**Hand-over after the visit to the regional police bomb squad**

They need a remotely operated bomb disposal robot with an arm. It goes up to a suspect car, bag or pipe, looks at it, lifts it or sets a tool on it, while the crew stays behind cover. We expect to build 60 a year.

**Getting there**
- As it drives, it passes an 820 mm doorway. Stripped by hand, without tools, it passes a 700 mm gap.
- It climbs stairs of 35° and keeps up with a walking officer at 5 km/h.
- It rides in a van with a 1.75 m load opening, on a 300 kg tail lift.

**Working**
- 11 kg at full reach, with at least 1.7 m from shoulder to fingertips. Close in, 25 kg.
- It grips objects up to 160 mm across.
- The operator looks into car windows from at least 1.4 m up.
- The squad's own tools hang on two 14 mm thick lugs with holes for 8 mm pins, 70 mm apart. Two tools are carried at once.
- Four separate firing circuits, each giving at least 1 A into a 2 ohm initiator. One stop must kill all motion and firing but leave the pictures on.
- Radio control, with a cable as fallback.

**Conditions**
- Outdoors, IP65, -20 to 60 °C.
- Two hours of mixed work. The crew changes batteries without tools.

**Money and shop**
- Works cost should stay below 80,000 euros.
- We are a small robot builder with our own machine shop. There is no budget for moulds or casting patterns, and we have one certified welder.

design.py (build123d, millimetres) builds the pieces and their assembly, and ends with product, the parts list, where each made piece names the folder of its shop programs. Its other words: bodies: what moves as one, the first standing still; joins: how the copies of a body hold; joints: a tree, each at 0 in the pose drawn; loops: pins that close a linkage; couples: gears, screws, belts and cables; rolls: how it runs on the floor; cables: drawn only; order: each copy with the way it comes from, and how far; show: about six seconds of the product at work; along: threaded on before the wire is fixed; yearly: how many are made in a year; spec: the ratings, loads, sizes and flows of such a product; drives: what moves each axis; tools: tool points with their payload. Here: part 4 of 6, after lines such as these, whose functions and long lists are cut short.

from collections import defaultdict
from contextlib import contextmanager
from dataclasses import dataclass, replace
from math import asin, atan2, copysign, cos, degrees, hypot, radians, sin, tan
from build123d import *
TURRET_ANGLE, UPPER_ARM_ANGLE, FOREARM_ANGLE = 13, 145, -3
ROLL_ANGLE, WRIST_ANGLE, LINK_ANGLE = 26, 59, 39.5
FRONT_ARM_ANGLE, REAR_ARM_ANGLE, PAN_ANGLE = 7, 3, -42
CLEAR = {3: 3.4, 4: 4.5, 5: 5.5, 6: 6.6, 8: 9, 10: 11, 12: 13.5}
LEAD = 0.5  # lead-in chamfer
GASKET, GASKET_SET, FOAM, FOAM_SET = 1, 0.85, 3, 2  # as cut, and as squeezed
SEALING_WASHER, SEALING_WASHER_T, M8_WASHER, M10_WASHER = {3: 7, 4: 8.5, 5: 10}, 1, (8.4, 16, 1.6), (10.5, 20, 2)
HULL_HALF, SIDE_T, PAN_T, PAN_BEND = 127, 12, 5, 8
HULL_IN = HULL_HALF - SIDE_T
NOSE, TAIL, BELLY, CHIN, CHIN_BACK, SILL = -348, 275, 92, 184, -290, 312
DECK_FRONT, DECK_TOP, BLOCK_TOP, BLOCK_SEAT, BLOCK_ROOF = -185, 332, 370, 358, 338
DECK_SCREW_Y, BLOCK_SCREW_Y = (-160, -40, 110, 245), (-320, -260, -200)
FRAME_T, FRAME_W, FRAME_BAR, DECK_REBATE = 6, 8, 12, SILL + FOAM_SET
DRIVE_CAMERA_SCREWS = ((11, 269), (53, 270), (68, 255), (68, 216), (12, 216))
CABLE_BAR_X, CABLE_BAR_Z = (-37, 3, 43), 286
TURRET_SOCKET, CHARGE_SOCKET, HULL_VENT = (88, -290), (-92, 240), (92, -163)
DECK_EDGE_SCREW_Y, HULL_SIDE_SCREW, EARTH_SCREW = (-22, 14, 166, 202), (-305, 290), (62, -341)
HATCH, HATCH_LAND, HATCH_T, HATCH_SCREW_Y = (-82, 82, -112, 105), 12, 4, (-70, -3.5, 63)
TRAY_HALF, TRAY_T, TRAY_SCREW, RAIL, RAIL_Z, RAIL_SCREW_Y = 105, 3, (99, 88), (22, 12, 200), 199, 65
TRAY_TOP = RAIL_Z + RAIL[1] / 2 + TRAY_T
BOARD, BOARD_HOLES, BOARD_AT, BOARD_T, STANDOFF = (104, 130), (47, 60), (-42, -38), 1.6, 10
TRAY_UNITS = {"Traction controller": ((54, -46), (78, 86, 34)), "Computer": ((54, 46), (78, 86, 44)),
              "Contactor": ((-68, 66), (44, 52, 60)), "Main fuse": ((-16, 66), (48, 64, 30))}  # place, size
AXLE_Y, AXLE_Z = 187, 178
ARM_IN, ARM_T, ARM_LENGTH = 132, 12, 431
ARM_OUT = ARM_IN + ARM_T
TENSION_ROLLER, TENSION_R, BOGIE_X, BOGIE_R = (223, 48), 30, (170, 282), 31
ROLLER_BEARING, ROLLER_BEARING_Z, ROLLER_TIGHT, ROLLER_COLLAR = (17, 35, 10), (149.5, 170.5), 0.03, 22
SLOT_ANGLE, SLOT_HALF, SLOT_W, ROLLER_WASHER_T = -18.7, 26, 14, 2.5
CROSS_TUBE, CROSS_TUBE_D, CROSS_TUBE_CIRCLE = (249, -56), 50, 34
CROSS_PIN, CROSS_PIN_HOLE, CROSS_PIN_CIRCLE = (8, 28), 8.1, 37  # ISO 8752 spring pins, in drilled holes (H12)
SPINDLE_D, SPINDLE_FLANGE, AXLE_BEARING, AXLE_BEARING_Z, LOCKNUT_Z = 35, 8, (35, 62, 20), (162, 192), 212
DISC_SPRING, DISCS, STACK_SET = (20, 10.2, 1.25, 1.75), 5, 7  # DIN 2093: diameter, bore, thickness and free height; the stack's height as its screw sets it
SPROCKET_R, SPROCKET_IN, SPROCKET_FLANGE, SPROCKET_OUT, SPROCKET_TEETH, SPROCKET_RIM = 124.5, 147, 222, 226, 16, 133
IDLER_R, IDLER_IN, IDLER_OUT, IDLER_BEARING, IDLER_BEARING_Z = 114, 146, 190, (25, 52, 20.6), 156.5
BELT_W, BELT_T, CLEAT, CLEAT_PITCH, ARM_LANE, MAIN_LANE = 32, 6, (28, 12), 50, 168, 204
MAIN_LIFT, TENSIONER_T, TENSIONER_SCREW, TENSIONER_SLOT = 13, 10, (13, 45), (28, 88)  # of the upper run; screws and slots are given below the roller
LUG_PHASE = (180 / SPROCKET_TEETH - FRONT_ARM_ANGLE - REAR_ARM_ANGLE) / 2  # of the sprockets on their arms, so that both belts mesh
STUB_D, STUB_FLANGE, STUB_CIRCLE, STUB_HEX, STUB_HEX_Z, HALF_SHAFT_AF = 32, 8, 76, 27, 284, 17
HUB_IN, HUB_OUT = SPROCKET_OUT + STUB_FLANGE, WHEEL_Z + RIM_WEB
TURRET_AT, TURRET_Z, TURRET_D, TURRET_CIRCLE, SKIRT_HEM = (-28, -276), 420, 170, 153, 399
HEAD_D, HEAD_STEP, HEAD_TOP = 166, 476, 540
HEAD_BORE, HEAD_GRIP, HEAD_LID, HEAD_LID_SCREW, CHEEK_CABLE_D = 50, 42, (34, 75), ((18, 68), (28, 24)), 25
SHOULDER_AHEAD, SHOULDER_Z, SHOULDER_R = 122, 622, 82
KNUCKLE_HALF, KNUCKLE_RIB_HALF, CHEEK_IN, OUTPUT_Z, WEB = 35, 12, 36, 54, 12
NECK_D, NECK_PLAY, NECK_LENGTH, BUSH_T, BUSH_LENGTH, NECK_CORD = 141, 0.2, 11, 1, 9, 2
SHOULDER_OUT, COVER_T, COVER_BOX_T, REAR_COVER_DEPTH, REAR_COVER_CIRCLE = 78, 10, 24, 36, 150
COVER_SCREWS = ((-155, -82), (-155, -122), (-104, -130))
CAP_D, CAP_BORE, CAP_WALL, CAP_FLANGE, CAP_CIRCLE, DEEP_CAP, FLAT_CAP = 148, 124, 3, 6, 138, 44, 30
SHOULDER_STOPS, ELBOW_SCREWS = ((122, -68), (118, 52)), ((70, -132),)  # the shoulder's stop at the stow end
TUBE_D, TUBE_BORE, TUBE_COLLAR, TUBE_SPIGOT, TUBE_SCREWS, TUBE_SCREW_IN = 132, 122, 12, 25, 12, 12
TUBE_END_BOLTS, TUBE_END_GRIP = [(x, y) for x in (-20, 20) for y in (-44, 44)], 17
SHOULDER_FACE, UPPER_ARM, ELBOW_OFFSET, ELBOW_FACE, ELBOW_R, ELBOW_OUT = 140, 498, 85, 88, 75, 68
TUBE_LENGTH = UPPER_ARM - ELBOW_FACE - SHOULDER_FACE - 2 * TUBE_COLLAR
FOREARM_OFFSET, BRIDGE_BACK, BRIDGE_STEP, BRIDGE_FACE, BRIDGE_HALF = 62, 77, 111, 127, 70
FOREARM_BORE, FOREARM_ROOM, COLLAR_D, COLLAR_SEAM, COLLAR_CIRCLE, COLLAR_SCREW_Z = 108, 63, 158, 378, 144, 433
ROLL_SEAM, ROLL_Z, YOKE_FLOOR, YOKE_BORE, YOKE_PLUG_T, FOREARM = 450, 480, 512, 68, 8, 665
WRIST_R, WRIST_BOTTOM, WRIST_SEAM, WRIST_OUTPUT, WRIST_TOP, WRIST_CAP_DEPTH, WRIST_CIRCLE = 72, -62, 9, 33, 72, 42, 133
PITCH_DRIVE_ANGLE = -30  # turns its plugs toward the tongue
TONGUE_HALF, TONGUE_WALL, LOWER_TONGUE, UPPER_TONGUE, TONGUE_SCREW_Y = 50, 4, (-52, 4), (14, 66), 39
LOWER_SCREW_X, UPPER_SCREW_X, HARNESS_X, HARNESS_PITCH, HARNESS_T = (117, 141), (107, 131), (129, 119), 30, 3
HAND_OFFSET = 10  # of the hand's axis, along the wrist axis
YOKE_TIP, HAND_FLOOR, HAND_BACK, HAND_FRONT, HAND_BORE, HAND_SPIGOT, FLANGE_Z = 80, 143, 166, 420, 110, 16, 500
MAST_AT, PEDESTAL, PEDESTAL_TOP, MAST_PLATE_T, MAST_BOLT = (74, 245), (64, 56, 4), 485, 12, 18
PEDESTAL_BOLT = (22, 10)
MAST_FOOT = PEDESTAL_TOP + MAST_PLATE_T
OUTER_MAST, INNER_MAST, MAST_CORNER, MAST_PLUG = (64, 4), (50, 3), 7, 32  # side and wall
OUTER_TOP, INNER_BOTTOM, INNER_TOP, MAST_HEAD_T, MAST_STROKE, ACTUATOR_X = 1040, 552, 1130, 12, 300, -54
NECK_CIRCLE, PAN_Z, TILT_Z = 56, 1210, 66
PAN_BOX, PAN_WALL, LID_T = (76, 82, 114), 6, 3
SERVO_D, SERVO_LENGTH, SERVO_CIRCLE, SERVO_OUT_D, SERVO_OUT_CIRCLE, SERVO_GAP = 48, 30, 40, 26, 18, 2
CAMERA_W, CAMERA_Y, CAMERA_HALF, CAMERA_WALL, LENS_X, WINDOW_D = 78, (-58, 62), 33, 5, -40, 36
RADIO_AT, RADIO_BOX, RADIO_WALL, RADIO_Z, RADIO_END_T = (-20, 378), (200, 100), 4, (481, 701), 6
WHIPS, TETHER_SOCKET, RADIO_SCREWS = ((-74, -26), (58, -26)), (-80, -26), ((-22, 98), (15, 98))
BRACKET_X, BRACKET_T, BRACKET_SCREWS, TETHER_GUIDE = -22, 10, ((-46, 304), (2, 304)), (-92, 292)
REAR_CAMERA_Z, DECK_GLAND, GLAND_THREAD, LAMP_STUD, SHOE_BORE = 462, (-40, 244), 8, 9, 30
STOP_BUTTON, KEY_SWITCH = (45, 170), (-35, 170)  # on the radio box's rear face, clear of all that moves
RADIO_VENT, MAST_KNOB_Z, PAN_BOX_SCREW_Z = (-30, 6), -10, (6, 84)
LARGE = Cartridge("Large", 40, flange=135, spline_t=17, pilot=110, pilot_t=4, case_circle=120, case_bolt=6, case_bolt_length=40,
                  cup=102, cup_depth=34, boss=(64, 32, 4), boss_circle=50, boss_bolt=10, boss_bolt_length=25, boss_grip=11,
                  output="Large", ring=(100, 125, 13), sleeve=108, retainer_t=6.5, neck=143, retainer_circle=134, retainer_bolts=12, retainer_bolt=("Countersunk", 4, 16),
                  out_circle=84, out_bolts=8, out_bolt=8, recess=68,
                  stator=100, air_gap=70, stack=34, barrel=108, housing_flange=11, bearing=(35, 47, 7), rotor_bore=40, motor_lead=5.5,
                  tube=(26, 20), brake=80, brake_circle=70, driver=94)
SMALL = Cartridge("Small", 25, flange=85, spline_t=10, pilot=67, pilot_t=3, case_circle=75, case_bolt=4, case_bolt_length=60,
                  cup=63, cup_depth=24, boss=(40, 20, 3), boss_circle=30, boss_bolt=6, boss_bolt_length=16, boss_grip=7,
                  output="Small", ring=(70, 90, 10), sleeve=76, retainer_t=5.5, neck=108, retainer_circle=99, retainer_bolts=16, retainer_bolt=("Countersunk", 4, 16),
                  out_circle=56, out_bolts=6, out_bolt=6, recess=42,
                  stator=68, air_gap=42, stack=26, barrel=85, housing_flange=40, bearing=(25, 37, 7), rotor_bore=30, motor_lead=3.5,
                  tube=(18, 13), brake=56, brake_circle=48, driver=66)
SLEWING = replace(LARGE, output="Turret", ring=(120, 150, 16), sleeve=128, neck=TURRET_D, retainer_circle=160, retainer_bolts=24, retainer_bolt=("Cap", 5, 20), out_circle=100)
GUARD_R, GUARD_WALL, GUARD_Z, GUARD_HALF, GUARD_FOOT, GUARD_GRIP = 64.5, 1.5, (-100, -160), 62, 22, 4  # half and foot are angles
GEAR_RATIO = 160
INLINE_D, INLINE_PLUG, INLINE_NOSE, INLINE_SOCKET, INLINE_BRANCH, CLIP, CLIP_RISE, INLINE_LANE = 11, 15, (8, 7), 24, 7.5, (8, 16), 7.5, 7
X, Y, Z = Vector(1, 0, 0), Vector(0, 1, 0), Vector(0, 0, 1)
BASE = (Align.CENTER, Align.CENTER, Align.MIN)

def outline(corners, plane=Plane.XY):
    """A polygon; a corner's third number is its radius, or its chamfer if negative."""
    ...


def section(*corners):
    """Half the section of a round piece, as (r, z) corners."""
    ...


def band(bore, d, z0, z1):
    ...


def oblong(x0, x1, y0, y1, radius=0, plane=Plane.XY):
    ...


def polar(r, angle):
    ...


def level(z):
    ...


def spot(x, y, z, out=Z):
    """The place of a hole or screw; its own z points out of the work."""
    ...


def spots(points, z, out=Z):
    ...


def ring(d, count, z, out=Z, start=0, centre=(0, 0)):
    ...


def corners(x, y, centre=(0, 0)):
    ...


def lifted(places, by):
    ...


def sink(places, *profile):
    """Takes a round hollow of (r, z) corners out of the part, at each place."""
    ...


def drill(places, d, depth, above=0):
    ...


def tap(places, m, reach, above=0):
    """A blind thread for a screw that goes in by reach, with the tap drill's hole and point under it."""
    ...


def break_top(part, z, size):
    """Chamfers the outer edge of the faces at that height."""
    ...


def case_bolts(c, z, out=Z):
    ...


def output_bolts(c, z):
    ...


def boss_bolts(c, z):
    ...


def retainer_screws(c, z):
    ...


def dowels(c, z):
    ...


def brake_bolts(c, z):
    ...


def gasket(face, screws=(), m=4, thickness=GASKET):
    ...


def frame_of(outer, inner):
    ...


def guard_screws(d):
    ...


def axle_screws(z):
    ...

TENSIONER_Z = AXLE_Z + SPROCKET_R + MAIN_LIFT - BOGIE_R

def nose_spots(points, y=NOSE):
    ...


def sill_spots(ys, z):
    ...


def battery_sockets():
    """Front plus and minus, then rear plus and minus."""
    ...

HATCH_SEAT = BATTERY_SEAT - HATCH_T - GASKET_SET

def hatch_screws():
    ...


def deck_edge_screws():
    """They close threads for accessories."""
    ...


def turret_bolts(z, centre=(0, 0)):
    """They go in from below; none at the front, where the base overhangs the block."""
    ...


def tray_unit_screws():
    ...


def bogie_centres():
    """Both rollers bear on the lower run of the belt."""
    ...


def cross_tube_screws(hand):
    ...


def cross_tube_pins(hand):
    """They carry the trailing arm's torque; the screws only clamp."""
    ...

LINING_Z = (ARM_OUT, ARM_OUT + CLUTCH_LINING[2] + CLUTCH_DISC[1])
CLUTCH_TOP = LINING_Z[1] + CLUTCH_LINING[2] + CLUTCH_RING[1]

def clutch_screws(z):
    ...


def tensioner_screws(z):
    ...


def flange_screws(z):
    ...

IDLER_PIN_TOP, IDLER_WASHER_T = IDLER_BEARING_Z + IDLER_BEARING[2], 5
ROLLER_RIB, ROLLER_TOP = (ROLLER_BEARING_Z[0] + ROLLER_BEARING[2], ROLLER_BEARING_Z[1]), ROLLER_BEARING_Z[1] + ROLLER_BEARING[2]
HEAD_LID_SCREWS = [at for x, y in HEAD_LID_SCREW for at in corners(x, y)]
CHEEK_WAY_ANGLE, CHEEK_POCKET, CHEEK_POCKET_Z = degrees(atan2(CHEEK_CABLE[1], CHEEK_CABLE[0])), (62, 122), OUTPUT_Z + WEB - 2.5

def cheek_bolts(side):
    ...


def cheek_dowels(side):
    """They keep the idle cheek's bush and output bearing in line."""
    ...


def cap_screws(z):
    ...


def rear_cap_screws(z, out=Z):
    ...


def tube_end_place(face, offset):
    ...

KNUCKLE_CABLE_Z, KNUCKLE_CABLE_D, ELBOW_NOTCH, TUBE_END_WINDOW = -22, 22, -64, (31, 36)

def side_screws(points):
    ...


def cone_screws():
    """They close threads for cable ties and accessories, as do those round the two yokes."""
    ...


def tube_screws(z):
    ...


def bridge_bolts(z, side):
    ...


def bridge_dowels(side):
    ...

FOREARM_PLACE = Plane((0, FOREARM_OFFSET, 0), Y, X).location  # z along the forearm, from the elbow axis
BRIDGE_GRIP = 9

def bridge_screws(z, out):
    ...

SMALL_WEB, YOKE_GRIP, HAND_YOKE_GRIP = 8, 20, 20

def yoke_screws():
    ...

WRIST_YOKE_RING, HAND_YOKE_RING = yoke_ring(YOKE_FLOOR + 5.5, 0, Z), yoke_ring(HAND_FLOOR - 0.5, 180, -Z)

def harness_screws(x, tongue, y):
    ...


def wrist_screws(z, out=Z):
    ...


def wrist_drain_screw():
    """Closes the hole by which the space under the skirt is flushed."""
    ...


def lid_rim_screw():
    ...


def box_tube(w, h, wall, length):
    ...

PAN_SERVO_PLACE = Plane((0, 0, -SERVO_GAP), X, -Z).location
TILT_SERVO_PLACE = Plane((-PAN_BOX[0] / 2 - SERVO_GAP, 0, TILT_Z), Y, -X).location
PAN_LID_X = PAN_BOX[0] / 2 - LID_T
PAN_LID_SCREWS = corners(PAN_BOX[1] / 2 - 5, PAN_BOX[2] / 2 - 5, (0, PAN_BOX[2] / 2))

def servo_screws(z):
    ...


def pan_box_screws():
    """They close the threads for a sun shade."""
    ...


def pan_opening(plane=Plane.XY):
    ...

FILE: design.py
def make_pan_tilt_box():
    w, d, h = PAN_BOX
    with BuildPart() as p:
        extrude(oblong(-d / 2, d / 2, 0, h, 2, Plane.YZ.offset(PAN_LID_X)), LID_T - w)
        extrude(pan_opening(Plane.YZ.offset(PAN_LID_X)), LID_T + PAN_WALL - w, mode=Mode.SUBTRACT)
        for place in (PAN_SERVO_PLACE, TILT_SERVO_PLACE):
            drill([place * Pos(0, 0, -SERVO_GAP)], SERVO_OUT_D + 2, PAN_WALL)
            drill([place * hole for hole in servo_screws(-SERVO_GAP)], CLEAR[3], PAN_WALL)
        tap([spot(PAN_LID_X, y, z, X) for y, z in PAN_LID_SCREWS], 3, 7)
        tap(pan_box_screws(), 3, 6)
    return p.part


def flat_lid(x0, x1, y0, y1, screws):
    with BuildPart() as p:
        extrude(oblong(x0, x1, y0, y1, 2), LID_T)
        drill(spots(screws, LID_T), CLEAR[3], LID_T)
    return p.part


def make_pan_tilt_lid():
    return flat_lid(-PAN_BOX[1] / 2, PAN_BOX[1] / 2, 0, PAN_BOX[2], PAN_LID_SCREWS)


def make_pan_tilt_gasket():
    return gasket(frame_of(oblong(-PAN_BOX[1] / 2, PAN_BOX[1] / 2, 0, PAN_BOX[2], 2), pan_opening()), PAN_LID_SCREWS, 3)


CAMERA_LID_X = LID_T - CAMERA_W
CAMERA_LID_SCREWS = corners((CAMERA_Y[1] - CAMERA_Y[0]) / 2 - 4.5, CAMERA_HALF - 4.5, (sum(CAMERA_Y) / 2, 0))
ZOOM_SCREWS, CAMERA_LEAD, LAMP_AT = ((LENS_X, -26), (LENS_X, 6)), (LENS_X, 42), (LENS_X, -22)


def camera_opening(plane=Plane.XY):
    return oblong(CAMERA_Y[0] + CAMERA_WALL, CAMERA_Y[1] - CAMERA_WALL, CAMERA_WALL - CAMERA_HALF, CAMERA_HALF - CAMERA_WALL, 11, plane)


def make_camera_housing():
    """Its origin is on the tilt servo's output face."""
    (front, back), wall = CAMERA_Y, CAMERA_WALL
    with BuildPart() as p:
        extrude(oblong(front, back, -CAMERA_HALF, CAMERA_HALF, 2, Plane.YZ), CAMERA_LID_X)
        extrude(camera_opening(Plane.YZ.offset(-wall)), -CAMERA_W, mode=Mode.SUBTRACT)
        sink([spot(LENS_X, front, 0, -Y)], (WINDOW_D / 2, 0), (WINDOW_D / 2, -3), (15, -3), (15, -wall - 1))
        drill([Plane((-wall, 0, 0), Y, -X).location * hole for hole in ring(SERVO_OUT_CIRCLE, 4, 0)], CLEAR[3], wall)
        drill(spots(ZOOM_SCREWS, -CAMERA_HALF, -Z), CLEAR[3], wall)
        drill(spots([CAMERA_LEAD], -CAMERA_HALF, -Z), 12, wall + 4)
        drill(spots([LAMP_AT], CAMERA_HALF), 8, wall)
        tap([spot(CAMERA_LID_X, y, z, -X) for y, z in CAMERA_LID_SCREWS], 3, 7)
    return p.part


def make_camera_lid():
    return flat_lid(*CAMERA_Y, -CAMERA_HALF, CAMERA_HALF, CAMERA_LID_SCREWS)


def make_camera_gasket():
    return gasket(frame_of(oblong(*CAMERA_Y, -CAMERA_HALF, CAMERA_HALF, 2), camera_opening()), CAMERA_LID_SCREWS, 3)


def make_servo_case():
    """Its origin is the output face."""
    seat, race = -SERVO_GAP - PAN_WALL, SERVO_OUT_D / 2 + 0.03
    with BuildPart() as p:
        revolve(section((race, seat), (SERVO_D / 2, seat), (SERVO_D / 2, seat - SERVO_LENGTH, 2), (4, seat - SERVO_LENGTH), (4, seat - 10.03), (race, seat - 10.03)), Axis.Z)
        drill(servo_screws(seat), 3, 6)
    return p.part


def make_servo_output():
    with BuildPart() as p:
        revolve(band(8, SERVO_OUT_D, -SERVO_GAP - PAN_WALL - 10, 0), Axis.Z)
        drill(ring(SERVO_OUT_CIRCLE, 4, 0), 3, 7)
    return p.part


def make_zoom_camera():
    floor = CAMERA_WALL - CAMERA_HALF
    with BuildPart() as p:
        extrude(oblong(LENS_X - 24, LENS_X + 24, -40, 24, 3, level(floor)), 48)
        with Locations(spot(LENS_X, -40, 0, -Y)):
            Cylinder(16, 10, align=BASE)
        drill(spots(ZOOM_SCREWS, floor, -Z), 3, 7)
    return p.part


def make_lamp():
    """Three LEDs in a round body, on a threaded foot."""
    with BuildPart() as p:
        revolve(section((0, -LAMP_STUD), (4, -LAMP_STUD), (4, 0), (14, 0), (14, 14), (0, 14)), Axis.Z)
        with Locations(spot(0, -34, 32, Y)):
            Cylinder(26, 22, align=BASE)
            Cylinder(23, 84, align=BASE)
        sink([spot(x, -34, 32 + z, -Y) for x, z in (polar(12, a) for a in (90, 210, 330))], (8.5, 0), (3, -5))
    return p.part


def make_actuator_case():
    """Hangs from the mast head; its motor lies beside the tube."""
    length = 370
    with BuildPart() as p:
        revolve(section((0, 0), (18, 0, -2), (18, -length, -2), (12.53, -length), (12.53, 20 - length), (15.03, 20 - length), (15.03, -29.9), (0, -29.9)), Axis.Z)
        with Locations((0, 38, -2)):
            Cylinder(19, 120, align=(Align.CENTER, Align.CENTER, Align.MAX))
        extrude(oblong(-15, 15, 10, 38, 0, level(-2)), -24)
        drill([spot(0, 0, 0)], 8, 16)
    return p.part


def make_actuator_rod():
    top = INNER_TOP - MAST_FOOT - 30
    with BuildPart() as p:
        revolve(section((0, 0), (10, 0), (10, 52), (14, 56), (14, 70), (12.5, 70), (12.5, top - 19.9), (15, top - 19.9), (15, top), (0, top)), Axis.Z)
        drill([spot(0, 0, 0, -Z)], 8, 16)
    return p.part


RADIO_HEIGHT, RADIO_PLUG, RADIO_SCREW_IN = RADIO_Z[1] - RADIO_Z[0], 15, 7
RADIO_CAP = FOAM_SET + RADIO_END_T


def radio_end_screws(z, inset=0):
    return [spot(x, RADIO_BOX[1] / 2 - inset, z, Y) for x in (-60, 60)] + [spot(side * (RADIO_BOX[0] / 2 - inset), 24, z, X * side) for side in (-1, 1)]


def radio_screws():
    return [spot(x, -RADIO_BOX[1] / 2, z, -Y) for x, z in RADIO_SCREWS]


def switch_spots():
    return [spot(x, RADIO_BOX[1] / 2, z, Y) for x, z in (STOP_BUTTON, KEY_SWITCH)]


def make_radio_box():
    with BuildPart() as p:
        box_tube(*RADIO_BOX, RADIO_WALL, RADIO_HEIGHT)
        drill(radio_end_screws(RADIO_SCREW_IN) + radio_end_screws(RADIO_HEIGHT - RADIO_SCREW_IN) + radio_screws(), CLEAR[4], RADIO_WALL)
        drill(switch_spots(), 16, RADIO_WALL)
    return p.part


def radio_end(way, sockets):
    w, d = RADIO_BOX[0] / 2, RADIO_BOX[1] / 2
    inset = RADIO_WALL + 0.15
    with BuildPart() as p:
        extrude(oblong(-w, w, -d, d, MAST_CORNER), way * RADIO_END_T)
        break_top(p, way * RADIO_END_T, 1.5)
        extrude(oblong(inset - w, w - inset, inset - d, d - inset, 3.5), -way * RADIO_PLUG)
        extrude(oblong(30 - w, w - 18, -12, d - 18, 11), -way * RADIO_PLUG, mode=Mode.SUBTRACT)
        for at, d in sockets:
            drill([spot(*at, way * RADIO_END_T, Z * way)], d, RADIO_END_T + RADIO_PLUG)
        tap(radio_end_screws(-way * (RADIO_SCREW_IN + FOAM_SET), inset), 4, 7)
    return p.part


RADIO_LEAD = (40, 10)


def make_radio_top():
    return radio_end(1, [(at, 12) for at in (*WHIPS, RADIO_VENT)])


def make_radio_bottom():
    return radio_end(-1, [(TETHER_SOCKET, 12), (RADIO_LEAD, 20)])


def make_radio_gasket():
    w, d = RADIO_BOX[0] / 2, RADIO_BOX[1] / 2
    return gasket(frame_of(oblong(-w, w, -d, d, MAST_CORNER), oblong(RADIO_WALL - w, w - RADIO_WALL, RADIO_WALL - d, d - RADIO_WALL, 3)), thickness=FOAM)


def make_radio():
    with BuildPart() as p:
        extrude(oblong(-70, 70, RADIO_WALL - RADIO_BOX[1] / 2, -8, 4, level(40)), 140)
        drill(lifted(radio_screws(), -RADIO_WALL), 4, 8)
    return p.part


def make_radio_bracket():
    face = RADIO_AT[1] - RADIO_BOX[1] / 2
    with BuildPart() as p:
        extrude(outline([(BRACKET_X - 42, face - 44, 6), (BRACKET_X + 42, face - 44, 6), (BRACKET_X + 42, face), (BRACKET_X - 42, face)], level(MAST_FOOT)), BRACKET_T)
        extrude(outline([(face - 44, MAST_FOOT + BRACKET_T), (face, MAST_FOOT + BRACKET_T), (face, MAST_FOOT + 68), (face - 6, MAST_FOOT + 68)], Plane.YZ.offset(BRACKET_X)), 4, both=True)
        drill(spots(BRACKET_SCREWS, MAST_FOOT + BRACKET_T), CLEAR[6], BRACKET_T)
    return p.part


# The tether guide: feeds and bends (angle, radius) of a 10 mm rod, from its threaded end in the mast plate down and to the rear
GUIDE_D, GUIDE_PROUD, GUIDE_THREAD, GUIDE_PATH = 10, 7, 22, (39, (75, 22), 60, (-50, 80), 70)


def make_tether_guide():
    point, heading, edges = Vector(0, 0, 0), -Z, []
    for move in GUIDE_PATH:
        if isinstance(move, tuple):
            turn = Axis(point + X.cross(heading) * move[1] * (1 if move[0] > 0 else -1), X)
            end = turn.position + (point - turn.position).rotate(Axis.X, move[0])
            edges.append(Edge.make_tangent_arc(point, heading, end))
            point, heading = end, heading.rotate(Axis.X, move[0])
        else:
            edges.append(Edge.make_line(point, point := point + heading * move))
    with BuildPart() as p:
        with BuildSketch():
            Circle(GUIDE_D / 2)
        sweep(path=Wire(edges))
        chamfer([face.edge() for face in p.faces().filter_by(GeomType.PLANE)], LEAD)
    return p.part


# ---- Where each copy stands, what it moves with, and the order in which it goes in

copies, bodies, joins, joints, couples, loops, drives = defaultdict(list), defaultdict(list), [], [], [], [], []
order = []
benches = [order]


def way_of(place, way):
    return [round(v, 6) for v in (place * Pos(way)).position - place.position]


def move(place, way, travel):
    """A straight way out from a place, in its own axes; or a list of moves."""
    return {"path": [way_of(place, Vector(v)) for v in way]} if isinstance(way, list) else {"from": way_of(place, Vector(way).normalized()), "travel": travel}


def copy_of(piece, body, place):
    copies[piece].append(place)
    bodies[body].append(name := f"{piece}-{len(copies[piece])}")
    return name


def put(piece, body, place=Location(), way=Z, travel=80, join=None, **words):
    """One step of the assembly; join is (kind, other copy)."""
    name = copy_of(piece, body, place)
    benches[-1].append({"put": [name], **(words or move(place, way, travel))})
    if join:
        joins.append([name, join[1], join[0]])
    return name


def put_unit(parts, place, way=Z, travel=80):
    """The (piece, body) parts of one bought unit go in together."""
    names = [copy_of(piece, body, own[0] if own else place) for piece, body, *own in parts]
    benches[-1].append({"put": names, **move(place, way, travel)})
    return names


def put_all(piece, body, frame, places, travel=40):
    """Copies that go in along their own axes: one step for each direction."""
    ways = defaultdict(list)
    for place in places:
        ways[tuple(way_of(frame * place, Z))].append(copy_of(piece, body, frame * place))
    benches[-1].extend({"put": names, "from": list(way), "travel": travel} for way, names in ways.items())
    return [name for names in ways.values() for name in names]


def last(piece):
    return f"{piece}-{len(copies[piece])}"


def sealant(piece, *others):
    """Screwed faces that stay together in service get flange sealant."""
    joins.extend([last(piece), last(other) if other in copies else other, "glue"] for other in others)


def on_gasket(gasket_piece, piece, body, place):
    """A cover and its gasket on the face at that place; gives the place of the cover."""
    put(gasket_piece, body, place * Pos(0, 0, (GASKET_SET - GASKET) / 2))
    put(piece, body, cover := place * Pos(0, 0, GASKET_SET))
    return cover


def dowel(c, host, body, frame, holes):
    """Pins, set in their host with retaining compound. They clock the next piece, and catch it if the screws' friction gives way."""
    for name in put_all(f"{c.name} dowel", body, frame, lifted(holes, -c.dowel[1] / 2), 30):
        joins.append([name, host, "glue"])


def facing(holes):
    """The holes that meet these."""
    return [hole * Rot(180, 0, 0) for hole in holes]


SCREWS = {}


def screw(kind, m, length, body, frame, places, travel=None, strong=False):
    """The robot shakes, so each screw goes in with thread lock, which also seals the threads that go through a wall."""
    SCREWS[piece := f"{kind} screw M{m}x{length}{', class 10.9' * strong}, thread lock"] = (kind, m, length)
    if isinstance(travel, list):
        benches[-1].append({"put": [copy_of(piece, body, frame * place) for place in places], **move(frame, travel, 0)})
    else:
        put_all(piece, body, frame, places, travel or length + 4)


def sealed_screws(m, length, body, frame, places):
    """Button screws whose clearance holes lead into a dry room."""
    put_all(f"Sealing washer M{m}", body, frame, places, 12)
    screw("Button", m, length, body, frame, lifted(places, SEALING_WASHER_T))


@contextmanager
def aside(name, place, way=Z, travel=200):
    """What is put inside is built on a bench, and then goes in as one."""
    benches.append([])
    yield
    steps = benches.pop()
    benches[-1] += [{"group": name, "steps": steps}, {"put": ["@" + name], **move(place, way, travel)}]


def point(place, local=(0, 0, 0)):
    return [round(v, 4) for v in (place * Pos(*local)).position]


def joint(name, on, moves, place, span=None, kind="hinge", axis=Z, **words):
    joints.append({"name": name, "type": kind, "on": on, "moves": moves, "at": point(place), "axis": way_of(place, axis), **({"range": list(span)} if span else {}), **words})


def bearing(size, inner, outer, place, way=Z, travel=80):
    return put_unit([(f"Bearing {size} inner ring", inner), (f"Bearing {size} outer ring", outer)], place, way, travel)


def output_bearing(c, name, fixed, turning, place, out, hub=None):
    """Crossed roller bearing, hub, retainer, seal and sleeve go in from the front. The output stands at out."""
    n = c.output
    with aside(f"{name} hub", place, travel=60):
        hub = put(hub or f"{n} hub", turning, out)
        put_unit([(f"{n} roller bearing inner ring", turning, out), (f"{n} roller bearing outer ring", fixed)], place, travel=40)
    with aside(f"{name} retainer", place, travel=40):
        cover = put(f"{n} retainer", fixed, place)
        put(f"{n} shaft seal", fixed, place, travel=20, join=("press", cover))  # it lies squeezed in its groove
    screw(*c.retainer_bolt, fixed, place, retainer_screws(c, c.retainer_top), strong=True)
    put(f"{n} seal sleeve", turning, out, travel=30)
    return hub


def cartridge(c, name, fixed, turning, place, out, speed, sense=-1, guard=False):
    """The output bearing goes into the joint's housing from the front. Gear, motor, cable tube and servo drive follow each other from behind, and unscrew again.
    Where leads pass the motor, they are laid before it goes in, and its notch slides over them."""
    output_hub_copy = output_bearing(c, name, fixed, turning, place, out)
    rotor, n, g = f"{name} rotor", c.name, LARGE if c.size == LARGE.size else SMALL
    at, turned, size = place * Pos(0, 0, c.boss_z - g.boss_z), out * Pos(0, 0, c.boss_z - g.boss_z), "6807" if g is LARGE else "6805"
    with aside(f"{name} gear", place, -Z, 190):
        with aside(f"{name} clamp ring", at, travel=30):
            clamp = put(f"{n} clamp ring", turning, turned)
            _, front = bearing(size, rotor, turning, at * Pos(0, 0, g.seat + 1), -Z)
        case, output = put_unit([(f"{n} reducer case", fixed), (f"{n} reducer output", turning, turned)], at)
    screw("Cap", c.boss_bolt, c.boss_bolt_length, turning, out, boss_bolts(c, c.floor))
    with aside(f"{name} motor", place, -Z, 190):
        housing = put(f"{n} motor housing", fixed, at)
        inner, outer = bearing(size, rotor, fixed, at * Pos(0, 0, g.brake_z), -Z)
        stator = put(f"{n} stator", fixed, at, join=("glue", housing))
        shaft = put(f"{n} rotor shaft", rotor, at, travel=110, join=("press", inner))
        magnets = put(f"{n} rotor", rotor, at, join=("glue", shaft))
        wave = put(f"{n} wave generator", rotor, at, join=("press", shaft))
        put_unit([(f"{n} brake", fixed), (f"{n} brake hub", rotor)], at, -Z)
        with aside(f"{name} motor encoder", at, -Z, 30):
            nut = put(f"{n} encoder nut", rotor, at)  # with thread lock, as the cable tube
            put(f"{n} motor encoder", rotor, at, -Z, join=("glue", nut))
    screw("Cap", c.case_bolt, c.case_bolt_length, fixed, place, case_bolts(c, c.back - c.housing_flange, -Z), strong=True)
    with aside(f"{name} output encoder", place, -Z, 150):
        tube = put(f"{n} cable tube", turning, turned)
        put(f"{n} output encoder", turning, turned, -Z, join=("glue", tube))
    put(f"{n} servo drive", fixed, at, -Z)
    screw("Cap", 4, 30, fixed, at, brake_bolts(g, g.end))
    if guard:
        put("Cable guard", fixed, at, -Z)
        screw("Button", 4, 12, fixed, at, guard_screws(g.barrel + 2 * GUARD_GRIP))
    dowel(c, output_hub_copy, turning, out, dowels(c, 0))
    joins.extend([[outer, housing, "press"], [front, clamp, "press"]])
    joint(rotor, fixed, rotor, place)
    couples.append({"follows": rotor, "drive": name, "ratio": sense * GEAR_RATIO, "between": [wave, output if sense < 0 else case], "unit": True})
    rated, peak = (580, 840) if g is LARGE else (140, 229)  # the gear's limits for average and for repeated peak torque
    drives.append({"joint": name, "by": [stator, magnets], "rated": rated, "peak": peak, "speed": speed, "brake": True})


# Frames
ORIGIN = Location()
CORNERS = {  # end, hand of its track arm, and a frame with x toward that end and z outward
    "front right": ("front", 1, Plane((0, -AXLE_Y, AXLE_Z), -Y, -X).location), "front left": ("front", -1, Plane((0, -AXLE_Y, AXLE_Z), -Y, X).location),
    "rear left": ("rear", 1, Plane((0, AXLE_Y, AXLE_Z), Y, X).location), "rear right": ("rear", -1, Plane((0, AXLE_Y, AXLE_Z), Y, -X).location)}
ARM_ANGLE, ARM_RANGE = {"front": FRONT_ARM_ANGLE, "rear": REAR_ARM_ANGLE}, {"front": (-60, 50), "rear": (-60, 70)}  # higher up, the cross tubes would meet turret and mast
WHEELS = {corner: axle * Rot(0, 0, hand * (ARM_ANGLE[end] + LUG_PHASE)) for corner, (end, hand, axle) in CORNERS.items()}
TRAY = Pos(0, 0, TRAY_TOP)
TURRET_BASE = Pos(*TURRET_AT, TURRET_Z)
TURRET = TURRET_BASE * Rot(0, 0, TURRET_ANGLE)
SHOULDER = TURRET * Plane((0, -SHOULDER_AHEAD, SHOULDER_Z - TURRET_Z), -Y, -X).location
UPPER = SHOULDER * Rot(0, 0, UPPER_ARM_ANGLE)
ELBOW = UPPER * Pos(UPPER_ARM, -ELBOW_OFFSET) * Rot(0, 0, 180)
FORE = ELBOW * Rot(0, 0, FOREARM_ANGLE - UPPER_ARM_ANGLE - 180)
FOREARM_AXIS = FORE * FOREARM_PLACE
YOKE = FOREARM_AXIS * Rot(0, 0, -ROLL_ANGLE)
WRIST = YOKE * Plane((0, 0, FOREARM), -Z, X).location
WRIST_HEAD = WRIST * Rot(0, 0, 180 + WRIST_ANGLE)
HAND = WRIST_HEAD * Plane((0, 0, HAND_OFFSET), Z, X).location
SHOULDER_DRIVE, ELBOW_DRIVE = UPPER * Pos(0, 0, OUTPUT_Z), ELBOW * Pos(0, 0, OUTPUT_Z) * Rot(0, 0, ELBOW_NOTCH)
ROLL_DRIVE, PITCH_DRIVE, GRIPPER_DRIVE = FOREARM_AXIS * Pos(0, 0, ROLL_Z), WRIST * Pos(0, 0, WRIST_OUTPUT) * Rot(0, 0, PITCH_DRIVE_ANGLE), HAND * Pos(0, 0, FLANGE_Z)
LEADS = {"Arm": 1, "Hand": -1}  # the side on which each lies
PARTINGS = {  # body and place of each in-line connector
    **{(lead, "shoulder"): ("turret", SHOULDER * Rot(0, 0, CHEEK_WAY_ANGLE) * Plane((97, -side * INLINE_LANE, CHEEK_POCKET_Z + CLIP_RISE), Z, X).location) for lead, side in LEADS.items()},
    **{(lead, "elbow"): ("upper arm", ELBOW * Plane((ELBOW_FACE + TUBE_END_GRIP + 0.5, side * INLINE_LANE - ELBOW_OFFSET - 2, CLIP_RISE - TUBE_END_WINDOW[0]), Z, X).location)
       for lead, side in LEADS.items()},
    ("Hand", "forearm"): ("forearm", FOREARM_AXIS * Rot(0, 0, 80) * Plane((FOREARM_ROOM * cos(asin(CLIP[0] / 2 / FOREARM_ROOM)) - CLIP_RISE, 0, 275), -X, Z).location),
    ("Hand", "wrist"): ("wrist", WRIST * Plane((130, 0, LOWER_TONGUE[1] - TONGUE_WALL - CLIP_RISE), -Z, X).location),
    ("Hand", "hand"): ("hand", WRIST_HEAD * Plane((95, 0, UPPER_TONGUE[1] - TONGUE_WALL - CLIP_RISE), -Z, -X).location)}
MAST = Pos(*MAST_AT)
MAST_HEAD = MAST * Pos(0, 0, INNER_TOP)
NECK = MAST_HEAD * Pos(0, 0, MAST_HEAD_T)
PAN = MAST * Pos(0, 0, PAN_Z) * Rot(0, 0, PAN_ANGLE)
CAMERA = PAN * Pos(-PAN_BOX[0] / 2 - SERVO_GAP, 0, TILT_Z)
RADIO = Pos(*RADIO_AT, RADIO_Z[0])


HULL_SIDES = {"right": "Right hull side-1", "left": "Left hull side-1"}
SIDES = {side: Plane((0, 0, 0), Y * side, X * side).location for side in (1, -1)}  # x along the hull, y up, z outward


def build_axle(corner):
    """Its units come down through the deck's opening and go outward into the side; their screws go in from outside."""
    end, hand, axle = CORNERS[corner]
    face, arms, along = axle * Pos(0, 0, ARM_IN), f"{end} arms", 95 if end == "front" else 4
    out, side = face * Rot(0, 0, hand * ARM_ANGLE[end]), HULL_SIDES[corner.split()[1]]
    lift = [(-along, 0, 0), (0, 300 * hand, 0)]
    with aside(f"{corner} axle", face, [(0, 0, -27 - 8 * (hand > 0)), *lift]):
        put("Axle case" if hand > 0 else "Pivot case", "hull", face)
        if hand > 0:
            cartridge(LARGE, arms, "hull", arms, face, out, 12)
        else:
            output_bearing(LARGE, corner, "hull", arms, face, out, "Pivot hub")
    sealant("Axle case" if hand > 0 else "Pivot case", side)
    if hand > 0:
        joint(arms, "hull", arms, face, [a - ARM_ANGLE[end] for a in ARM_RANGE[end]])
    return face, lift


def build_hull():
    pan = put("Hull pan", "hull")
    for piece, x, way in (("Right hull side", -HULL_HALF, -Z), ("Left hull side", HULL_IN, Z)):
        put(piece, "hull", Plane((x, 0, 0), Y, X).location, way, join=("weld", pan))  # watertight TIG fillets, inside
    frame = put("Sill frame", "hull", join=("weld", pan))
    joins.extend([frame, side, "weld"] for side in HULL_SIDES.values())
    for driven, trailing in (("front right", "front left"), ("rear left", "rear right")):
        pivot, lift = build_axle(trailing)
        screw("Countersunk", 8, 25, "hull", build_axle(driven)[0], axle_screws(HULL_HALF - ARM_IN))
        motor = put_unit([("Traction gearmotor", "hull"), ("Traction gearmotor output", f"{trailing} wheel", WHEELS[trailing] * Pos(0, 0, ARM_IN))], pivot, [(0, 0, -3), *lift])
        screw("Countersunk", 8, 35, "hull", pivot, axle_screws(HULL_HALF - ARM_IN))
        drives.append({"joint": f"{trailing} wheel", "by": motor, "rated": 120, "peak": 200, "speed": 500, "brake": True, "with": f"{CORNERS[trailing][0]} arms"})
    put("Drive camera gasket", "hull", Plane((0, NOSE + PAN_T + (GASKET + GASKET_SET) / 2, 0), X, -Y).location, [(0, 0, -8), (0, 200, 0)])
    put("Drive camera", "hull", Pos(0, GASKET_SET, 0), [(0, 8, 0), (0, 0, 200)])
    put("Cable bar", "hull", Plane((0, NOSE + PAN_T, CABLE_BAR_Z), X, Y).location, Y * -1)
    screw("Button", 5, 12, "hull", ORIGIN, nose_spots(DRIVE_CAMERA_SCREWS))
    sealed_screws(5, 12, "hull", ORIGIN, nose_spots([(x, CABLE_BAR_Z) for x in CABLE_BAR_X]))
    for side, frame in SIDES.items():
        put("Tray rail", "hull", Rot(0, 0, 90 - 90 * side), [(0, 0, 20), (-30, 0, 0), (0, 0, 200)])
        sealant("Tray rail", HULL_SIDES["left" if side > 0 else "right"])
        screw("Countersunk", 5, 25, "hull", frame, spots([(y, RAIL_Z) for y in (-RAIL_SCREW_Y, RAIL_SCREW_Y)], HULL_HALF))
        screw("Button", 4, 6, "hull", ORIGIN, [spot(side * HULL_HALF, *HULL_SIDE_SCREW, X * side)])
    with aside("electrics", TRAY, travel=240):
        put("Tray", "hull", TRAY)
        for unit, (at, _) in TRAY_UNITS.items():
            put(unit, "hull", TRAY * Pos(*at))
        screw("Button", 4, 10, "hull", TRAY, spots(tray_unit_screws(), -TRAY_T, -Z))
        holes = corners(*BOARD_HOLES, BOARD_AT)
        put_all("Standoff", "hull", TRAY, spots(holes, 0))
        screw("Button", 3, 8, "hull", TRAY, spots(holes, -TRAY_T, -Z))
        put("Power board", "hull", TRAY * Pos(*BOARD_AT, STANDOFF))
        screw("Button", 3, 6, "hull", TRAY, spots(holes, STANDOFF + BOARD_T))
    screw("Button", 5, 12, "hull", TRAY, spots(corners(*TRAY_SCREW), 0))


def build_roller(piece, body, on, place, side):
    put("Roller washer", on, place * Pos(0, 0, ARM_OUT))
    with aside(body, place, travel=80):
        name = put(piece, body, place)
        _, first = bearing("6003", on, body, place * Pos(0, 0, ROLLER_BEARING_Z[0]), -Z)
        put("Roller sleeve", on, place, -Z)
        put("Roller spacer", on, place)
        _, second = bearing("6003", on, body, place * Pos(0, 0, ROLLER_BEARING_Z[1]))
    joins.extend([outer, name, "press"] for outer in (first, second))
    put("Washer M10", on, place * Pos(0, 0, ROLLER_TOP))
    screw("Button", 10, 50, on, place, [spot(0, 0, ROLLER_TOP + M10_WASHER[2])])
    joint(body, on, body, place * Pos(0, 0, ARM_LANE), axis=Z * side)
    return name


def build_clutch(arms, frame):
    """Set on the bench against a torque wrench."""
    with aside(f"{arms} clutch", frame, travel=80):
        arm = put("Driven track arm", arms, frame)
        put("Clutch bush", arms, frame * Pos(0, 0, ARM_IN + (ARM_T - BUSH_LENGTH) / 2), join=("press", arm))
        put("Clutch lining", arms, frame * Pos(0, 0, LINING_Z[0]), join=("glue", arm))
        hub = put("Clutch hub", arms, frame)
        with aside(f"{arms} clutch ring", frame, travel=60):
            cover = put("Clutch ring", arms, frame)
            put("Clutch lining", arms, frame * Pos(0, 0, LINING_Z[1]), -Z, join=("glue", cover))
        put_all("Disc springs", arms, frame, clutch_screws(CLUTCH_TOP))
        screw("Cap", 10, 40, arms, frame, clutch_screws(CLUTCH_TOP + STACK_SET))
    return arm, hub


def build_running_gear():
    for corner, (end, hand, axle) in CORNERS.items():
        arms, frame = f"{end} arms", axle * Rot(0, 0, hand * ARM_ANGLE[end])
        hub = f"{'Large hub' if hand > 0 else 'Pivot hub'}-{1 + (end == 'rear')}"
        arm, root = build_clutch(arms, frame) if hand > 0 else [put("Trailing track arm", arms, frame)] * 2
        put("Spindle", arms, frame)
        sealant("Spindle", root)
        joins.append([root, hub, "glue"])  # flange sealant
        screw("Cap", 8, 35, arms, frame, output_bolts(LARGE, ARM_OUT + SPINDLE_FLANGE))
        if hand > 0:
            put("Cross tube", arms, frame * Pos(*CROSS_TUBE), X, 250)
        screw("Countersunk", 8, 25, arms, frame, cross_tube_screws(hand))
        for pin in put_all("Spring pin", arms, frame, lifted(cross_tube_pins(hand), -CROSS_PIN[1])):
            joins.extend([[pin, arm, "press"], [pin, last("Cross tube"), "press"]])
    sprockets = {}
    for corner, (end, hand, axle) in CORNERS.items():
        arms, frame, wheel, idler = f"{end} arms", axle * Rot(0, 0, hand * ARM_ANGLE[end]), f"{corner} wheel", f"{corner} idler"
        axle = WHEELS[corner]
        _, first = bearing("3007", arms, wheel, axle * Pos(0, 0, AXLE_BEARING_Z[0]))
        put("Bearing spacer", arms, axle)
        sprockets[corner] = sprocket = put("Sprocket", wheel, axle, travel=100, join=("press", first))
        _, second = bearing("3007", arms, wheel, axle * Pos(0, 0, AXLE_BEARING_Z[1]))
        joins.append([second, sprocket, "press"])
        put("Locknut", arms, axle * Pos(0, 0, LOCKNUT_Z))
        if hand < 0:
            put("Half shaft", wheel, axle, travel=170)
        put("Stub axle", wheel, axle)
        sealant("Stub axle", "Sprocket")
        screw("Cap", 6, 20, wheel, axle, ring(STUB_CIRCLE, 6, HUB_IN))
        joint(wheel, arms, wheel, axle * Pos(0, 0, MAIN_LANE), axis=Z * (1 if "left" in corner else -1))
        rollers = []
        for k, (x, y) in enumerate([TENSION_ROLLER, *bogie_centres()]):
            place, body = frame * Pos(x, hand * y), f"{corner} roller {k + 1}"
            if not k:
                put("Tension nut", arms, place * Rot(0, 0, hand * SLOT_ANGLE), -Z, 30)
            wheel_copy = build_roller("Bogie roller" if k else "Tension roller", body, arms, place, 1 if "left" in corner else -1)
            if not k:
                put("Roller cap", body, place, join=("snap", wheel_copy))
            rollers.append((body, wheel_copy, {} if k else {"crossed": True}))
        place = frame * Pos(ARM_LENGTH, 0)
        with aside(idler, place, travel=80):
            disc = put("Idler", idler, place)
            _, outer = bearing("3205", arms, idler, place * Pos(0, 0, IDLER_BEARING_Z))
            put("Idler pin", arms, place, -Z)
        put("Idler washer", arms, place * Pos(0, 0, IDLER_PIN_TOP))
        screw("Cap", 12, 50, arms, place, [spot(0, 0, IDLER_PIN_TOP + IDLER_WASHER_T)])
        put("Idler cap", idler, place, join=("press", disc))
        joins.append([outer, disc, "press"])
        joint(idler, arms, idler, place * Pos(0, 0, ARM_LANE), axis=Z * (1 if "left" in corner else -1))
        belt = put("Arm track", arms, frame * Pos(0, 0, ARM_LANE) * Rot(90 - 90 * hand, 0, 0), in_place="wound")  # endless: levered over the wheels while slack
        for body, copy, words in [(idler, disc, {}), *rollers]:
            couples.append({"follows": body, "drive": wheel, "between": [copy, sprocket], "belt": belt, **words})
    for side, driven, trailing in ((1, "front left", "rear left"), (-1, "rear right", "front right")):
        place, body = SIDES[side] * Pos(0, TENSIONER_Z), f"{driven.split()[1]} tension roller"
        put("Track tensioner", "hull", place)
        put_all("Washer M8", "hull", place, tensioner_screws(HULL_HALF + TENSIONER_T))
        screw("Cap", 8, 25, "hull", place, tensioner_screws(HULL_HALF + TENSIONER_T + M8_WASHER[2]))
        lifter = build_roller("Bogie roller", body, "hull", place * Pos(0, 0, MAIN_LANE - ARM_LANE), side)
        belt = put("Main track", "hull", Plane((side * MAIN_LANE, 0, AXLE_Z), Y, X).location, in_place="wound")  # endless: slid onto both sprockets
        couples.append({"follows": f"{trailing} wheel", "drive": f"{driven} wheel", "between": [sprockets[driven], sprockets[trailing]], "belt": belt})
        couples.append({"follows": body, "drive": f"{driven} wheel", "between": [lifter, sprockets[driven]], "belt": belt})
    for corner, axle in WHEELS.items():
        put("Sprocket flange", f"{corner} wheel", axle)
        screw("Button", 5, 12, f"{corner} wheel", axle, flange_screws(SPROCKET_OUT))

def build_deck():
    put("Deck gasket", "hull", Pos(0, 0, SILL + (FOAM_SET - FOAM) / 2))
    with aside("deck", ORIGIN):
        put("Deck", "hull")
        put("Round socket", "hull", Pos(*CHARGE_SOCKET, DECK_TOP))
        put("Vent", "hull", Pos(*HULL_VENT, DECK_TOP))
        put("Mast gland", "hull", Pos(*DECK_GLAND, DECK_TOP))
        put_all("Battery socket", "hull", ORIGIN, spots(battery_sockets(), DECK_TOP))
        screw("Button", 4, 6, "hull", ORIGIN, deck_edge_screws())
        put("Mast pedestal", "hull", MAST)
        sealant("Mast pedestal", "Deck")
        screw("Cap", 8, 35, "hull", MAST, spots(corners(*PEDESTAL_BOLT), DECK_REBATE, -Z))
        put("Mast gland", "hull", Plane((*MAST_AT, DECK_REBATE), X, -Z).location)
        put("Bullet camera", "hull", MAST * spot(0, PEDESTAL[1] / 2, REAR_CAMERA_Z, Y))
    screw("Cap", 6, 30, "hull", ORIGIN, sill_spots(DECK_SCREW_Y, DECK_TOP))
    lid = on_gasket("Hatch gasket", "Service hatch", "hull", Pos(0, 0, HATCH_SEAT))
    screw("Countersunk", 4, 16, "hull", lid, spots(hatch_screws(), HATCH_T))
    with aside("turret block", ORIGIN):
        put("Turret block", "hull")
        put("Turret base", "hull", TURRET_BASE)
        screw("Cap", 6, 35, "hull", ORIGIN, turret_bolts(BLOCK_ROOF, TURRET_AT))
        cartridge(SLEWING, "turret", "hull", "turret", TURRET_BASE, TURRET, 12)
        sealant("Turret base", "Turret block")
        put("Round socket", "hull", Pos(*TURRET_SOCKET, BLOCK_TOP))
    sealant("Turret block", "Hull pan", "Sill frame", *HULL_SIDES.values())
    screw("Cap", 6, 70, "hull", ORIGIN, sill_spots(BLOCK_SCREW_Y, BLOCK_TOP))
    screw("Cap", 6, 16, "hull", ORIGIN, spots([EARTH_SCREW], BLOCK_TOP))


def turned_by(c, piece, body, frame, z, web, length=None):
    """The driven piece and its screws, on a cartridge's hub."""
    name = put(piece, body, frame)
    screw("Cap", c.out_bolt, length or (30 if c.size == LARGE.size else 20), body, frame, output_bolts(c, z + web))
    return name


def connector(lead, parting, host, way, plug_way, branched=False):
    """The socket sits in a spring clip that is bonded to the host."""
    body, place = PARTINGS[lead, parting]
    with aside(f"{lead.lower()} socket at the {parting}", place, way, 70):
        clip = put("Connector clip", body, place, join=("glue", last(host)))
        socket = put(f"{lead} lead {'branch ' * branched}socket", body, place, -Z, 30, ("clamp", clip))
    put(f"{lead} lead plug", body, place, plug_way, 50, ("snap", socket))


def capped(piece, body, frame, z, length):
    screw("Cap", 4, length, body, on_gasket("Cap gasket", piece, body, frame * Pos(0, 0, z)), cap_screws(CAP_FLANGE))


def idle_cheek(piece, body, frame):
    with aside(piece.lower(), frame, -Z, 120):
        cheek = put(piece, body, frame)
        put("Neck bush", body, frame * Pos(0, 0, -CHEEK_IN - NECK_LENGTH), join=("press", cheek))
        put("Neck seal", body, frame * Pos(0, 0, -CHEEK_IN - 0.9), join=("press", cheek))  # an O-ring that lies in its step, squeezed a fifth


def build_turret_and_shoulder():
    head = turned_by(SLEWING, "Turret head", "turret", TURRET, 0, HEAD_GRIP, 60)
    dowel(LARGE, head, "turret", SHOULDER, facing(cheek_dowels(1) + cheek_dowels(-1)))
    joint("turret", "hull", "turret", TURRET, (-205 - TURRET_ANGLE, 205 - TURRET_ANGLE))
    lid = on_gasket("Turret gasket", "Turret lid", "turret", TURRET * Pos(0, 0, HEAD_TOP - TURRET_Z))
    screw("Button", 4, 10, "turret", lid, spots(HEAD_LID_SCREWS, LID_T))
    with aside("shoulder", SHOULDER, Z, 250):
        put("Shoulder knuckle", "upper arm", UPPER)
        screw("Cap", 8, 12, "upper arm", UPPER, side_screws(SHOULDER_STOPS))
        cartridge(LARGE, "shoulder", "upper arm", "turret", SHOULDER_DRIVE, SHOULDER * Pos(0, 0, OUTPUT_Z), 12, sense=1, guard=True)
        turned_by(LARGE, "Shoulder drive cheek", "turret", SHOULDER, OUTPUT_Z, WEB)
    screw("Cap", 10, 35, "turret", SHOULDER, cheek_bolts(1))
    idle_cheek("Shoulder idle cheek", "turret", SHOULDER)
    screw("Cap", 10, 35, "turret", SHOULDER, cheek_bolts(-1))
    sealant("Turret head", "Shoulder drive cheek", "Shoulder idle cheek")
    for lead in LEADS:
        connector(lead, "shoulder", "Shoulder drive cheek", X, [(0, 0, 8), (40, 0, 0)])
    cover = on_gasket("Cheek gasket", "Cheek cover", "turret", SHOULDER * Pos(0, 0, SHOULDER_OUT))
    screw("Button", 4, 30, "turret", cover, spots(COVER_SCREWS, COVER_BOX_T))
    capped("Deep cap", "turret", SHOULDER, SHOULDER_OUT + GASKET_SET + COVER_T, 25)
    rear = on_gasket("Rear cover gasket", "Shoulder rear cover", "turret", SHOULDER * Rot(180, 0, 0) * Pos(0, 0, SHOULDER_OUT))
    screw("Cap", 4, 20, "turret", rear, ring(REAR_COVER_CIRCLE, 6, 12))
    joint("shoulder", "turret", "upper arm", SHOULDER, (-50 - UPPER_ARM_ANGLE, 179 - UPPER_ARM_ANGLE), after={"turret": -TURRET_ANGLE})  # down between the track arms


def tube_end(frame):
    with aside(f"tube end {len(copies['Tube end']) + 1}", frame, travel=80):
        put("Tube end", "upper arm", frame)
        screw("Cap", 4, 8, "upper arm", frame, cone_screws())
    screw("Cap", 8, 30, "upper arm", frame, spots(TUBE_END_BOLTS, TUBE_END_GRIP))


def build_upper_arm_and_elbow():
    lower = UPPER * tube_end_place(SHOULDER_FACE, 0)
    tube_end(lower)
    tube = lower * Pos(0, 0, TUBE_COLLAR)
    put("Upper arm tube", "upper arm", tube)
    sealant("Tube end", "Shoulder knuckle", "Upper arm tube")
    screw("Button", 5, 12, "upper arm", tube, tube_screws(TUBE_SCREW_IN))
    with aside("elbow", tube, Z, 80):
        put("Elbow knuckle", "upper arm", ELBOW)
        tube_end(ELBOW * tube_end_place(ELBOW_FACE, ELBOW_OFFSET))
        cartridge(LARGE, "elbow", "upper arm", "forearm", ELBOW_DRIVE, FORE * Pos(0, 0, OUTPUT_Z), 12, guard=True)
        screw("Cap", 8, 12, "upper arm", ELBOW, side_screws(ELBOW_SCREWS))
        for lead in LEADS:
            connector(lead, "elbow", "Tube end", Z, Z)
    screw("Button", 5, 12, "upper arm", tube, tube_screws(TUBE_LENGTH - TUBE_SCREW_IN))
    sealant("Tube end", "Elbow knuckle", "Upper arm tube")
    turned_by(LARGE, "Elbow drive cheek", "forearm", FORE, OUTPUT_Z, WEB)
    with aside("forearm", FORE, -Z):
        dowel(LARGE, put("Elbow bridge", "forearm", FORE), "forearm", FORE, facing(bridge_dowels(1) + bridge_dowels(-1)))
        put("Forearm tube", "forearm", FOREARM_AXIS)
        screw("Cap", 6, 20, "forearm", FOREARM_AXIS, bridge_screws(BRIDGE_FACE - BRIDGE_GRIP, -Z))
    screw("Cap", 10, 50, "forearm", FORE, bridge_bolts(ELBOW_OUT, 1))
    sealant("Elbow bridge", "Elbow drive cheek", "Forearm tube")
    idle_cheek("Elbow idle cheek", "forearm", FORE)
    screw("Cap", 10, 50, "forearm", FORE, bridge_bolts(ELBOW_OUT, -1))
    capped("Flat cap", "forearm", FORE, ELBOW_OUT, 16)
    rear = on_gasket("Elbow gasket", "Elbow rear cap", "forearm", FORE * Rot(180, 0, 0) * Pos(0, 0, ELBOW_OUT))
    screw("Cap", 3, 16, "forearm", rear, rear_cap_screws(CAP_FLANGE))
    joint("elbow", "upper arm", "forearm", FORE, (-30, 185), after={"turret": 10})  # from collar on knuckle to cheek on tube end; turned clear of the whips


def harness_covers(body, frame, x, tongue):
    for side in (-1, 1):
        on_gasket("Harness gasket", "Harness cover", body, frame * Plane((x, side * TONGUE_HALF, sum(tongue) / 2), X, Y * side).location)
    screw("Cap", 8, 12, body, frame, harness_screws(x, tongue, TONGUE_HALF + GASKET_SET + HARNESS_T))


def build_wrist():
    connector("Hand", "forearm", "Forearm tube", [(10, 0, 0), (0, 0, 140)], [(0, 0, 120)], branched=True)
    with aside("forearm roll", FOREARM_AXIS):
        put("Roll housing", "forearm", FOREARM_AXIS)
        cartridge(SMALL, "forearm roll", "forearm", "wrist", ROLL_DRIVE, YOKE * Pos(0, 0, ROLL_Z), 20)
    screw("Cap", 5, 65, "forearm", FOREARM_AXIS, ring(COLLAR_CIRCLE, 10, COLLAR_SCREW_Z))
    sealant("Roll housing", "Forearm tube")
    yoke = turned_by(SMALL, "Wrist yoke", "wrist", YOKE, ROLL_Z, SMALL_WEB)
    put("Yoke plug", "wrist", YOKE * Pos(0, 0, FOREARM - YOKE_TIP - YOKE_PLUG_T), join=("glue", yoke))
    joint("forearm roll", "forearm", "wrist", YOKE * Pos(0, 0, ROLL_Z), (-180 + ROLL_ANGLE, 180 + ROLL_ANGLE))
    with aside("wrist", YOKE):
        put("Wrist housing", "wrist", WRIST)
        harness_covers("wrist", WRIST, HARNESS_X[0], LOWER_TONGUE)
        cartridge(SMALL, "wrist pitch", "wrist", "hand", PITCH_DRIVE, WRIST_HEAD * Pos(0, 0, WRIST_OUTPUT), 15)
        connector("Hand", "wrist", "Wrist housing", Z, Z, branched=True)
        cap = on_gasket("Wrist gasket", "Wrist cap", "wrist", WRIST * Rot(180, 0, 0) * Pos(0, 0, -WRIST_BOTTOM))
        screw("Cap", 4, 16, "wrist", cap, wrist_screws(8))
    sealant("Wrist housing", "Wrist yoke")
    screw("Cap", 6, 35, "wrist", YOKE, yoke_screws())
    screw("Cap", 5, 8, "wrist", YOKE, WRIST_YOKE_RING, 70)
    with aside("wrist head", WRIST_HEAD, travel=80):
        put("Wrist head", "hand", WRIST_HEAD)
        screw("Button", 4, 6, "hand", WRIST_HEAD, wrist_drain_screw())
    screw("Cap", SMALL.out_bolt, 20, "hand", WRIST_HEAD, output_bolts(SMALL, WRIST_OUTPUT + SMALL_WEB))
    harness_covers("hand", WRIST_HEAD, HARNESS_X[1], UPPER_TONGUE)
    connector("Hand", "hand", "Wrist head", -Z, [(0, 0, 45), (-50, 0, 0)])
    lid = on_gasket("Wrist gasket", "Wrist lid", "hand", WRIST_HEAD * Pos(0, 0, WRIST_TOP))
    screw("Cap", 4, 16, "hand", lid, wrist_screws(8))
    screw("Button", 3, 6, "hand", lid, lid_rim_screw())
    joint("wrist pitch", "wrist", "hand", WRIST * Pos(0, 0, WRIST_OUTPUT), (-115 - WRIST_ANGLE, 115 - WRIST_ANGLE))
